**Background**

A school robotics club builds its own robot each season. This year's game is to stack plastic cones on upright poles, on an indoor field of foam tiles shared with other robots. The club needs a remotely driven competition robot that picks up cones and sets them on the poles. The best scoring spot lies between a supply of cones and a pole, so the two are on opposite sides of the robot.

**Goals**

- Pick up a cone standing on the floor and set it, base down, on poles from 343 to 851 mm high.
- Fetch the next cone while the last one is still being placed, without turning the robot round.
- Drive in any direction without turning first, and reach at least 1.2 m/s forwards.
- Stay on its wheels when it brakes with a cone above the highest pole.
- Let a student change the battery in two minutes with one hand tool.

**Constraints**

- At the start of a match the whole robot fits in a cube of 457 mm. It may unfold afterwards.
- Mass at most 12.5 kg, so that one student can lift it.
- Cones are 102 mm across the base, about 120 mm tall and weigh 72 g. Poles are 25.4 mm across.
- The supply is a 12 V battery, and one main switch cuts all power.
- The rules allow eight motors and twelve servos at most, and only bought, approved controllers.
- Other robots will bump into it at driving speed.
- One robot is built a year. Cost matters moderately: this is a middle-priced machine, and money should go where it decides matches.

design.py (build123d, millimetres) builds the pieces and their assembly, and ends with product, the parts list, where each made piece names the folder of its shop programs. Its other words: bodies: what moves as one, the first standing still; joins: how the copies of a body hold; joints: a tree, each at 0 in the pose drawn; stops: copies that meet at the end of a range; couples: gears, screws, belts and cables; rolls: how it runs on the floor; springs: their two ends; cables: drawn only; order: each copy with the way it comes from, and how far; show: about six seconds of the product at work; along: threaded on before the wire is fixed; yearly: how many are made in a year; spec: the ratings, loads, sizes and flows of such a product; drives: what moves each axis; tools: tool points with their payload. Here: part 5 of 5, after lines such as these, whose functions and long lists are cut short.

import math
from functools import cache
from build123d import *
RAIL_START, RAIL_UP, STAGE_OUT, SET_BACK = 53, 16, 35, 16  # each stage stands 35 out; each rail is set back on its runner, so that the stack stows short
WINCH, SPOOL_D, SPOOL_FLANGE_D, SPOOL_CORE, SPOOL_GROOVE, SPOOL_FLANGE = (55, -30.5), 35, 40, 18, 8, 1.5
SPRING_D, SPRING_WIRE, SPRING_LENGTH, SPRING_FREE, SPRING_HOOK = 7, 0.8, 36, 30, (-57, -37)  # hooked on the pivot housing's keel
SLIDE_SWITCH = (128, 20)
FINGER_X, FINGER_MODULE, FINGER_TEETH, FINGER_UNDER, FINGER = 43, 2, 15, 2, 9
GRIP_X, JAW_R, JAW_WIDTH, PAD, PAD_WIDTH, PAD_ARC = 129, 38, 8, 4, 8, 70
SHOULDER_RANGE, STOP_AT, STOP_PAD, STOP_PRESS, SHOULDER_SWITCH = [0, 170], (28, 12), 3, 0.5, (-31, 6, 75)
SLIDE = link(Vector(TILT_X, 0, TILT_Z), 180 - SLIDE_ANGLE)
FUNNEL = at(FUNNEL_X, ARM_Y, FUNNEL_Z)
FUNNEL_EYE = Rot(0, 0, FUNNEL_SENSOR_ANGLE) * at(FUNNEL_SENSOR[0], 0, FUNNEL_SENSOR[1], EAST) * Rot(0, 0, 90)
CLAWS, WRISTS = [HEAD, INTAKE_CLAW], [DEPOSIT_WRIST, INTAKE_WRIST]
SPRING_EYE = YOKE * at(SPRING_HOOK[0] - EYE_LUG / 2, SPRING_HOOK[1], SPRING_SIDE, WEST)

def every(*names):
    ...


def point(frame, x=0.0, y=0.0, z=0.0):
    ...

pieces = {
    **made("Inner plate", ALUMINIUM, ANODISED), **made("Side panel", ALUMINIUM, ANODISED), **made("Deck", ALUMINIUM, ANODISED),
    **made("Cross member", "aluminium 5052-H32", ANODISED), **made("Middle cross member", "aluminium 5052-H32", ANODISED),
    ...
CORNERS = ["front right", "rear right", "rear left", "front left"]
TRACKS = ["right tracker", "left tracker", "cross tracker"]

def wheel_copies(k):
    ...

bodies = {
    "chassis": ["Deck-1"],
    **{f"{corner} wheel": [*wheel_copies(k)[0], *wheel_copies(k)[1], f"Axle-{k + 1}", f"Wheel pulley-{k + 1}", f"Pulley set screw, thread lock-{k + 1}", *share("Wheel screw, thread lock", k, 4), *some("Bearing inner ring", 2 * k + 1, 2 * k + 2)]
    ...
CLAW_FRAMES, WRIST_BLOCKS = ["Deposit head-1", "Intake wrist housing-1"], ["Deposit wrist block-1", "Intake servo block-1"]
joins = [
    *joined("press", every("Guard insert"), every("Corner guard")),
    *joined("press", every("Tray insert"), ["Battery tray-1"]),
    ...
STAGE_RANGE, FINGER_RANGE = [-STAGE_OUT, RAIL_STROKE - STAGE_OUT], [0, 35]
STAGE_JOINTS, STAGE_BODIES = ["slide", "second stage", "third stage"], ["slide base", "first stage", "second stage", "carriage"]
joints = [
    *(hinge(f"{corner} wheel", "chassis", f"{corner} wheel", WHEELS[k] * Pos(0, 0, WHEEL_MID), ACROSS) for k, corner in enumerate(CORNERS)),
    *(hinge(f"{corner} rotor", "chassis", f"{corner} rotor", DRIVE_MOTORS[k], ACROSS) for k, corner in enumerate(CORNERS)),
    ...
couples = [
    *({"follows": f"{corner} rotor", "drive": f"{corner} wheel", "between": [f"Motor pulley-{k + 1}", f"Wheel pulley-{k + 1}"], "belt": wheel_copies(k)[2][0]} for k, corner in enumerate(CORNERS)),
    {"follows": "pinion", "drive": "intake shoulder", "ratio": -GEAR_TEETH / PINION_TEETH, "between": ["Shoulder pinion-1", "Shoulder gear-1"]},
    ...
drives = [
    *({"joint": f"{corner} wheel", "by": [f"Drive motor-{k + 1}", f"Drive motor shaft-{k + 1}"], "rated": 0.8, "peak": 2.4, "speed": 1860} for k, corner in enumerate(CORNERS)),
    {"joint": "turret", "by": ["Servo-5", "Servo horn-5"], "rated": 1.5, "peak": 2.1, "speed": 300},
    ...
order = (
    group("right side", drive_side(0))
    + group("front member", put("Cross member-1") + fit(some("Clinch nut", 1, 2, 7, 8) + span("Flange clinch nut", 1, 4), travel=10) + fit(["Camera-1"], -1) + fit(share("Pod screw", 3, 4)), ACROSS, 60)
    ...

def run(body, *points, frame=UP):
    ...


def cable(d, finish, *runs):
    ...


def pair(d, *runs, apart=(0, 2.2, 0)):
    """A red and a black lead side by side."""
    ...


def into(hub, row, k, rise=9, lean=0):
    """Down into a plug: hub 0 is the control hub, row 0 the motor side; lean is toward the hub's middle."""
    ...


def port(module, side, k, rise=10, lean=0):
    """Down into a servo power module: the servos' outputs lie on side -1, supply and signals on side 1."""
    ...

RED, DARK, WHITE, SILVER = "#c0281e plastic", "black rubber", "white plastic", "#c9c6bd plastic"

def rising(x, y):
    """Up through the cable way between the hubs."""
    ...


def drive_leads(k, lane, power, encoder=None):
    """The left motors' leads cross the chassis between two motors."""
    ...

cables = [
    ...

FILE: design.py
    *cable(3.5, DARK, run("chassis", (162, 49.5, 62), (140, 52, 62), (124, 57, 68), (120, 58, 82), (120, 58, 112), (114, 57.5, 128)), port(1, 1, 4, 9, 1)),
    *pair(3.5, port(1, 1, 3, 9, -1)[::-1], run("chassis", (90, 50, 135), (64, 47, 135)), into(1, 0, 0, 9, -1), apart=(0, 3.7, 0)),
    *pair(3.5, into(1, 0, 9, 9, -1)[::-1], run("chassis", (-49, 32, 135), (-44, 8, 135)), into(0, 0, 9, 9), apart=(3.7, 0, 0)),
    *pair(3.5, into(0, 0, 8, 10, -1)[::-1], run("chassis", (-47, -4, 140), (-60, 20, 139), (-80, 29, 135)), port(0, 1, 0, 9, 1), apart=(3.7, 0, 0)),
    # signals between the hubs and to the modules
    *cable(2.5, WHITE, into(0, 1, 13, 8)[::-1], run("chassis", (38, 14, 130), (34, 70, 129), (40, 112, 130)), into(1, 1, 1, 8, 2)),
    *cable(3, WHITE, into(0, 1, 12, 10, 3)[::-1], run("chassis", (10, 0, 133), (-56, 40, 140), (-80, 46, 135)), port(0, 1, 2, 9, 1)),
    *cable(3, WHITE, into(1, 1, 0, 9, 1)[::-1], run("chassis", (62, 112, 132), (98, 72, 134), (106, 52, 135)), port(1, 1, 2, 9)),
    # motors and encoders
    *drive_leads(0, 5, 4, 3), *drive_leads(1, -16, 7), *drive_leads(2, -8, 6), *drive_leads(3, 14, 2, 1),
    *pair(2, run("chassis", (30, 4, 72), (39, 10, 72), (34, 22, 71), (10, 23, 71), (-1, 23, 73)), rising(-4, 23), run("chassis", (-6, 21, 124), (-20, -6, 131)), into(0, 0, 7, 10, 4), apart=(2.2, 0, 0)),
    *cable(2.5, WHITE, run("chassis", (30, -2, 66), (42, 8, 66), (35, 22, 66), (8, 23, 66), (-6, 23, 70)), rising(-9, 23), run("chassis", (-11, 21, 125), (-22, -12, 133)), into(0, 0, 6, 10, 4)),
    *pair(2, run("slide base", (*WINCH, 141.5), (WINCH[0] - 4, WINCH[1] + 2, 154), (26, -4, 152), frame=SLIDE), run("chassis", (-88, 84, 146), (-58, 30, 152), (-46, -26, 142)), into(0, 0, 5, 12, -1), apart=(0, 0, 2.2)),
    *cable(2.5, WHITE, run("slide base", (WINCH[0], WINCH[1] + 8, 141.5), (WINCH[0] - 4, WINCH[1] + 10, 156), (26, 2, 154), frame=SLIDE), run("chassis", (-86, 86, 152), (-56, 32, 157), (-46, -34, 146)), into(0, 0, 4, 13, -1)),
    *pair(2, run("turret", (120, 108.5, 156), (116, 119, 156), (100, 114, 158), (96, 70, 160), (92, 14, 150)), run("chassis", (58, -4, 140), (30, 4, 148), (0, 8, 156), (-22, -10, 159), (-26, -38, 159), (-30, -58, 149)), into(0, 0, 3, 13, 3), apart=(0, 0, 2.2)),
    *cable(2.5, WHITE, run("turret", (120, 108.5, 164), (116, 119, 164), (101, 114, 165), (97, 70, 166), (92, 14, 155)), run("chassis", (56, -2, 145), (30, 5, 153), (0, 8, 161), (-21, -10, 164), (-25, -42, 164), (-30, -65, 157), (-36, -74, 143)), into(0, 0, 2, 13, 3)),
    # trackers, sensors and camera
    *cable(2.5, DARK, run("chassis", (20, -110, 60), (18, -100, 70), (14, -80, 72), (20, -60, 74), (37, -28, 78), (38, 8, 78), (27, 22, 76)), rising(18, 23), into(1, 0, 5, 13, -10)),
    *cable(2.5, DARK, run("chassis", (-20, 110, 60), (-18, 100, 70), (-13, 80, 72), (-16, 48, 70), (-19, 33, 72)), rising(-20, 29), run("chassis", (-24, 33, 124)), into(1, 0, 8, 10, -3)),
    *cable(2.5, DARK, run("chassis", (-186, 0, 64), (-186, 14, 74), (-182, 42, 70), (-171, 48, 68), (-160, 47, 69), (-110, 38, 72), (-44, 25, 72), (-22, 23, 72)), rising(-16, 23),
           run("chassis", (-16, 21, 126), (-16, -20, 138), (-26, -76, 134)), into(0, 0, 1, 10, 4)),
    *cable(3.5, DARK, run("chassis", (183, -35, 65), (182, -46, 66), (171, -48, 68), (160, -45, 68), (151, -24, 70), (136, 20, 70), (122, 36, 76), (120, 38, 104), (119, 22, 113), (100, 10, 106), (68, -2, 102), (51.5, -8, 104))),
    *cable(2, RED, run("slide base", (0, -6, 4), (0, -18, 2), frame=FUNNEL * FUNNEL_EYE), run("slide base", (-97, -62, 190), (-102, -60, 168), (-80, -60, 150)), run("chassis", (-48, -58, 152), (-10, -70, 152), (26, -70, 136)), into(0, 1, 5, 10, 4)),
    *cable(2, WHITE, run("chassis", (-126, -57, 103), (-126, -51, 106), (-124, -54, 111), (-119, -63, 109), (-112, -66, 103), (-100, -66, 99), (-76, -66, 99), (-60, -66, 110), (-56, -70, 126), (-40, -90, 140), (10, -106, 135)), into(0, 1, 0, 10, 4)),
    *cable(2, WHITE, run("slide base", (SLIDE_SWITCH[0], SLIDE_SWITCH[1] - 5, 25.5), (120, 7, 25.5), (86, 12, 25.5), (40, 22, 25), (0, 30, 24), (-24, 32, 18), frame=SLIDE), run("chassis", (-36, -30, 150), (14, -46, 146)), into(0, 1, 7, 12, 6)),
    *cable(2, WHITE, run("turret", (84, -34, 170), (73, -32, 166)), run("chassis", (57, -24, 156), (38, -26, 147), (27, -44, 143), (33, -66, 143), (44, -84, 140)), into(0, 1, 2, 10, -2)),
]

# The controller keeps the robot on its wheels: with the cone over a pole it brakes at 0.3 g at most, and with the slide out further than that it doesn't drive
HAND_OVER = {"turret": 0, "intake shoulder": 167, "intake wrist": -3, "tilt": -8}
OVER_POLE = {"tilt": 22, "slide": 72.5, "deposit pivot": -65.6, "deposit wrist": 25.6}  # the cone upright, its base 24 above the 851 pole
ON_POLE = {"slide": 51.5, "deposit pivot": -74.5, "deposit wrist": 34.5}  # 75 lower
OFF_POLE = {"tilt": 26, "slide": 34.5, "deposit pivot": -64.6, "deposit wrist": 20.6}  # the plate drawn 110 out from under the cone
OVER_FUNNEL = {"tilt": 0, "slide": 21.9, "deposit pivot": 100.1, "deposit wrist": 61.9}
IN_FUNNEL = {"slide": 14.8, "deposit pivot": 108.4, "deposit wrist": 53.6}
STOWED = {"turret": 40, "intake shoulder": 165, "tilt": 30, "slide": -STAGE_OUT, "deposit pivot": 82, "deposit wrist": 25}  # within the 457 starting cube

product = {
    "name": "Cone-stacking competition robot with two arms and mecanum wheels",
    "yearly": 1,
    "pieces": pieces,
    "bodies": bodies,
    "joins": joins,
    "joints": joints,
    "stops": [{"joint": name, "at": end, "between": [f"Slide runner-{k + 1}", f"Slide rail-{k + 1}"]} for k, name in enumerate(STAGE_JOINTS) for end in STAGE_RANGE]
             + [{"joint": "intake shoulder", "at": end, "between": ["Arch root-1", pad]} for end, pad in zip(SHOULDER_RANGE, every("Stop pad"))],
    "couples": couples,
    "springs": [{"copy": "Return spring-1", "from": ["carriage", point(SPRING_EYE)], "to": ["carriage", point(SPRING_EYE, z=SPRING_LENGTH)]}],
    "drives": drives,
    "tools": [{"on": frame, "at": point(claw_place, GRIP_X, FINGER_UNDER + FINGER / 2), "payload_kg": 0.072} for frame, claw_place in zip(CLAW_FRAMES, CLAWS)],
    # The wheels' rollers spin, so that the robot also drives sideways and turns, and the tracking wheels ride on sprung arms
    "rolls": {"along": [1, 0, 0], "wheels": [[f"{corner} wheel", *wheel_copies(k)[1]] for k, corner in enumerate(CORNERS)] + [[TRACKS[k], f"Tracking wheel-{k + 1}"] for k in (0, 1)]},
    "cables": cables,
    "order": order,
    "show": [
        {"move": {"turret": -25, "intake shoulder": 12, "intake wrist": 30, "intake claw": 35, "roll": 150}, "seconds": 0.6},
        {"move": {"intake claw": 0}, "seconds": 0.2},
        {"move": HAND_OVER, "seconds": 1},
        {"move": {"intake claw": 35}, "seconds": 0.2},
        {"move": {"intake shoulder": 12, "intake wrist": 30, **OVER_POLE}, "seconds": 1.1},
        {"move": ON_POLE, "seconds": 0.3},
        {"move": {"deposit claw": 35}, "seconds": 0.2},
        {"move": OFF_POLE, "seconds": 0.3},
        {"move": OVER_FUNNEL, "seconds": 1},
        {"move": IN_FUNNEL, "seconds": 0.3},
        {"move": {"deposit claw": 0}, "seconds": 0.2},
        {"move": OVER_FUNNEL, "seconds": 0.3},
        {"move": {"slide": 0, "deposit pivot": 0, "deposit wrist": 0, "turret": 40, "intake shoulder": 165, "intake wrist": 0, "intake claw": 0, "roll": 0}, "seconds": 0.8},
        {"move": STOWED, "seconds": 0.8},
        {"move": {"tilt": 0, "slide": 0, "deposit pivot": 0, "deposit wrist": 0}, "seconds": 0.7},
        {"move": {"turret": 0, "intake shoulder": 0}, "seconds": 0.6},
    ],
    "spec": {"grams": 10000, "volts": 12},
}
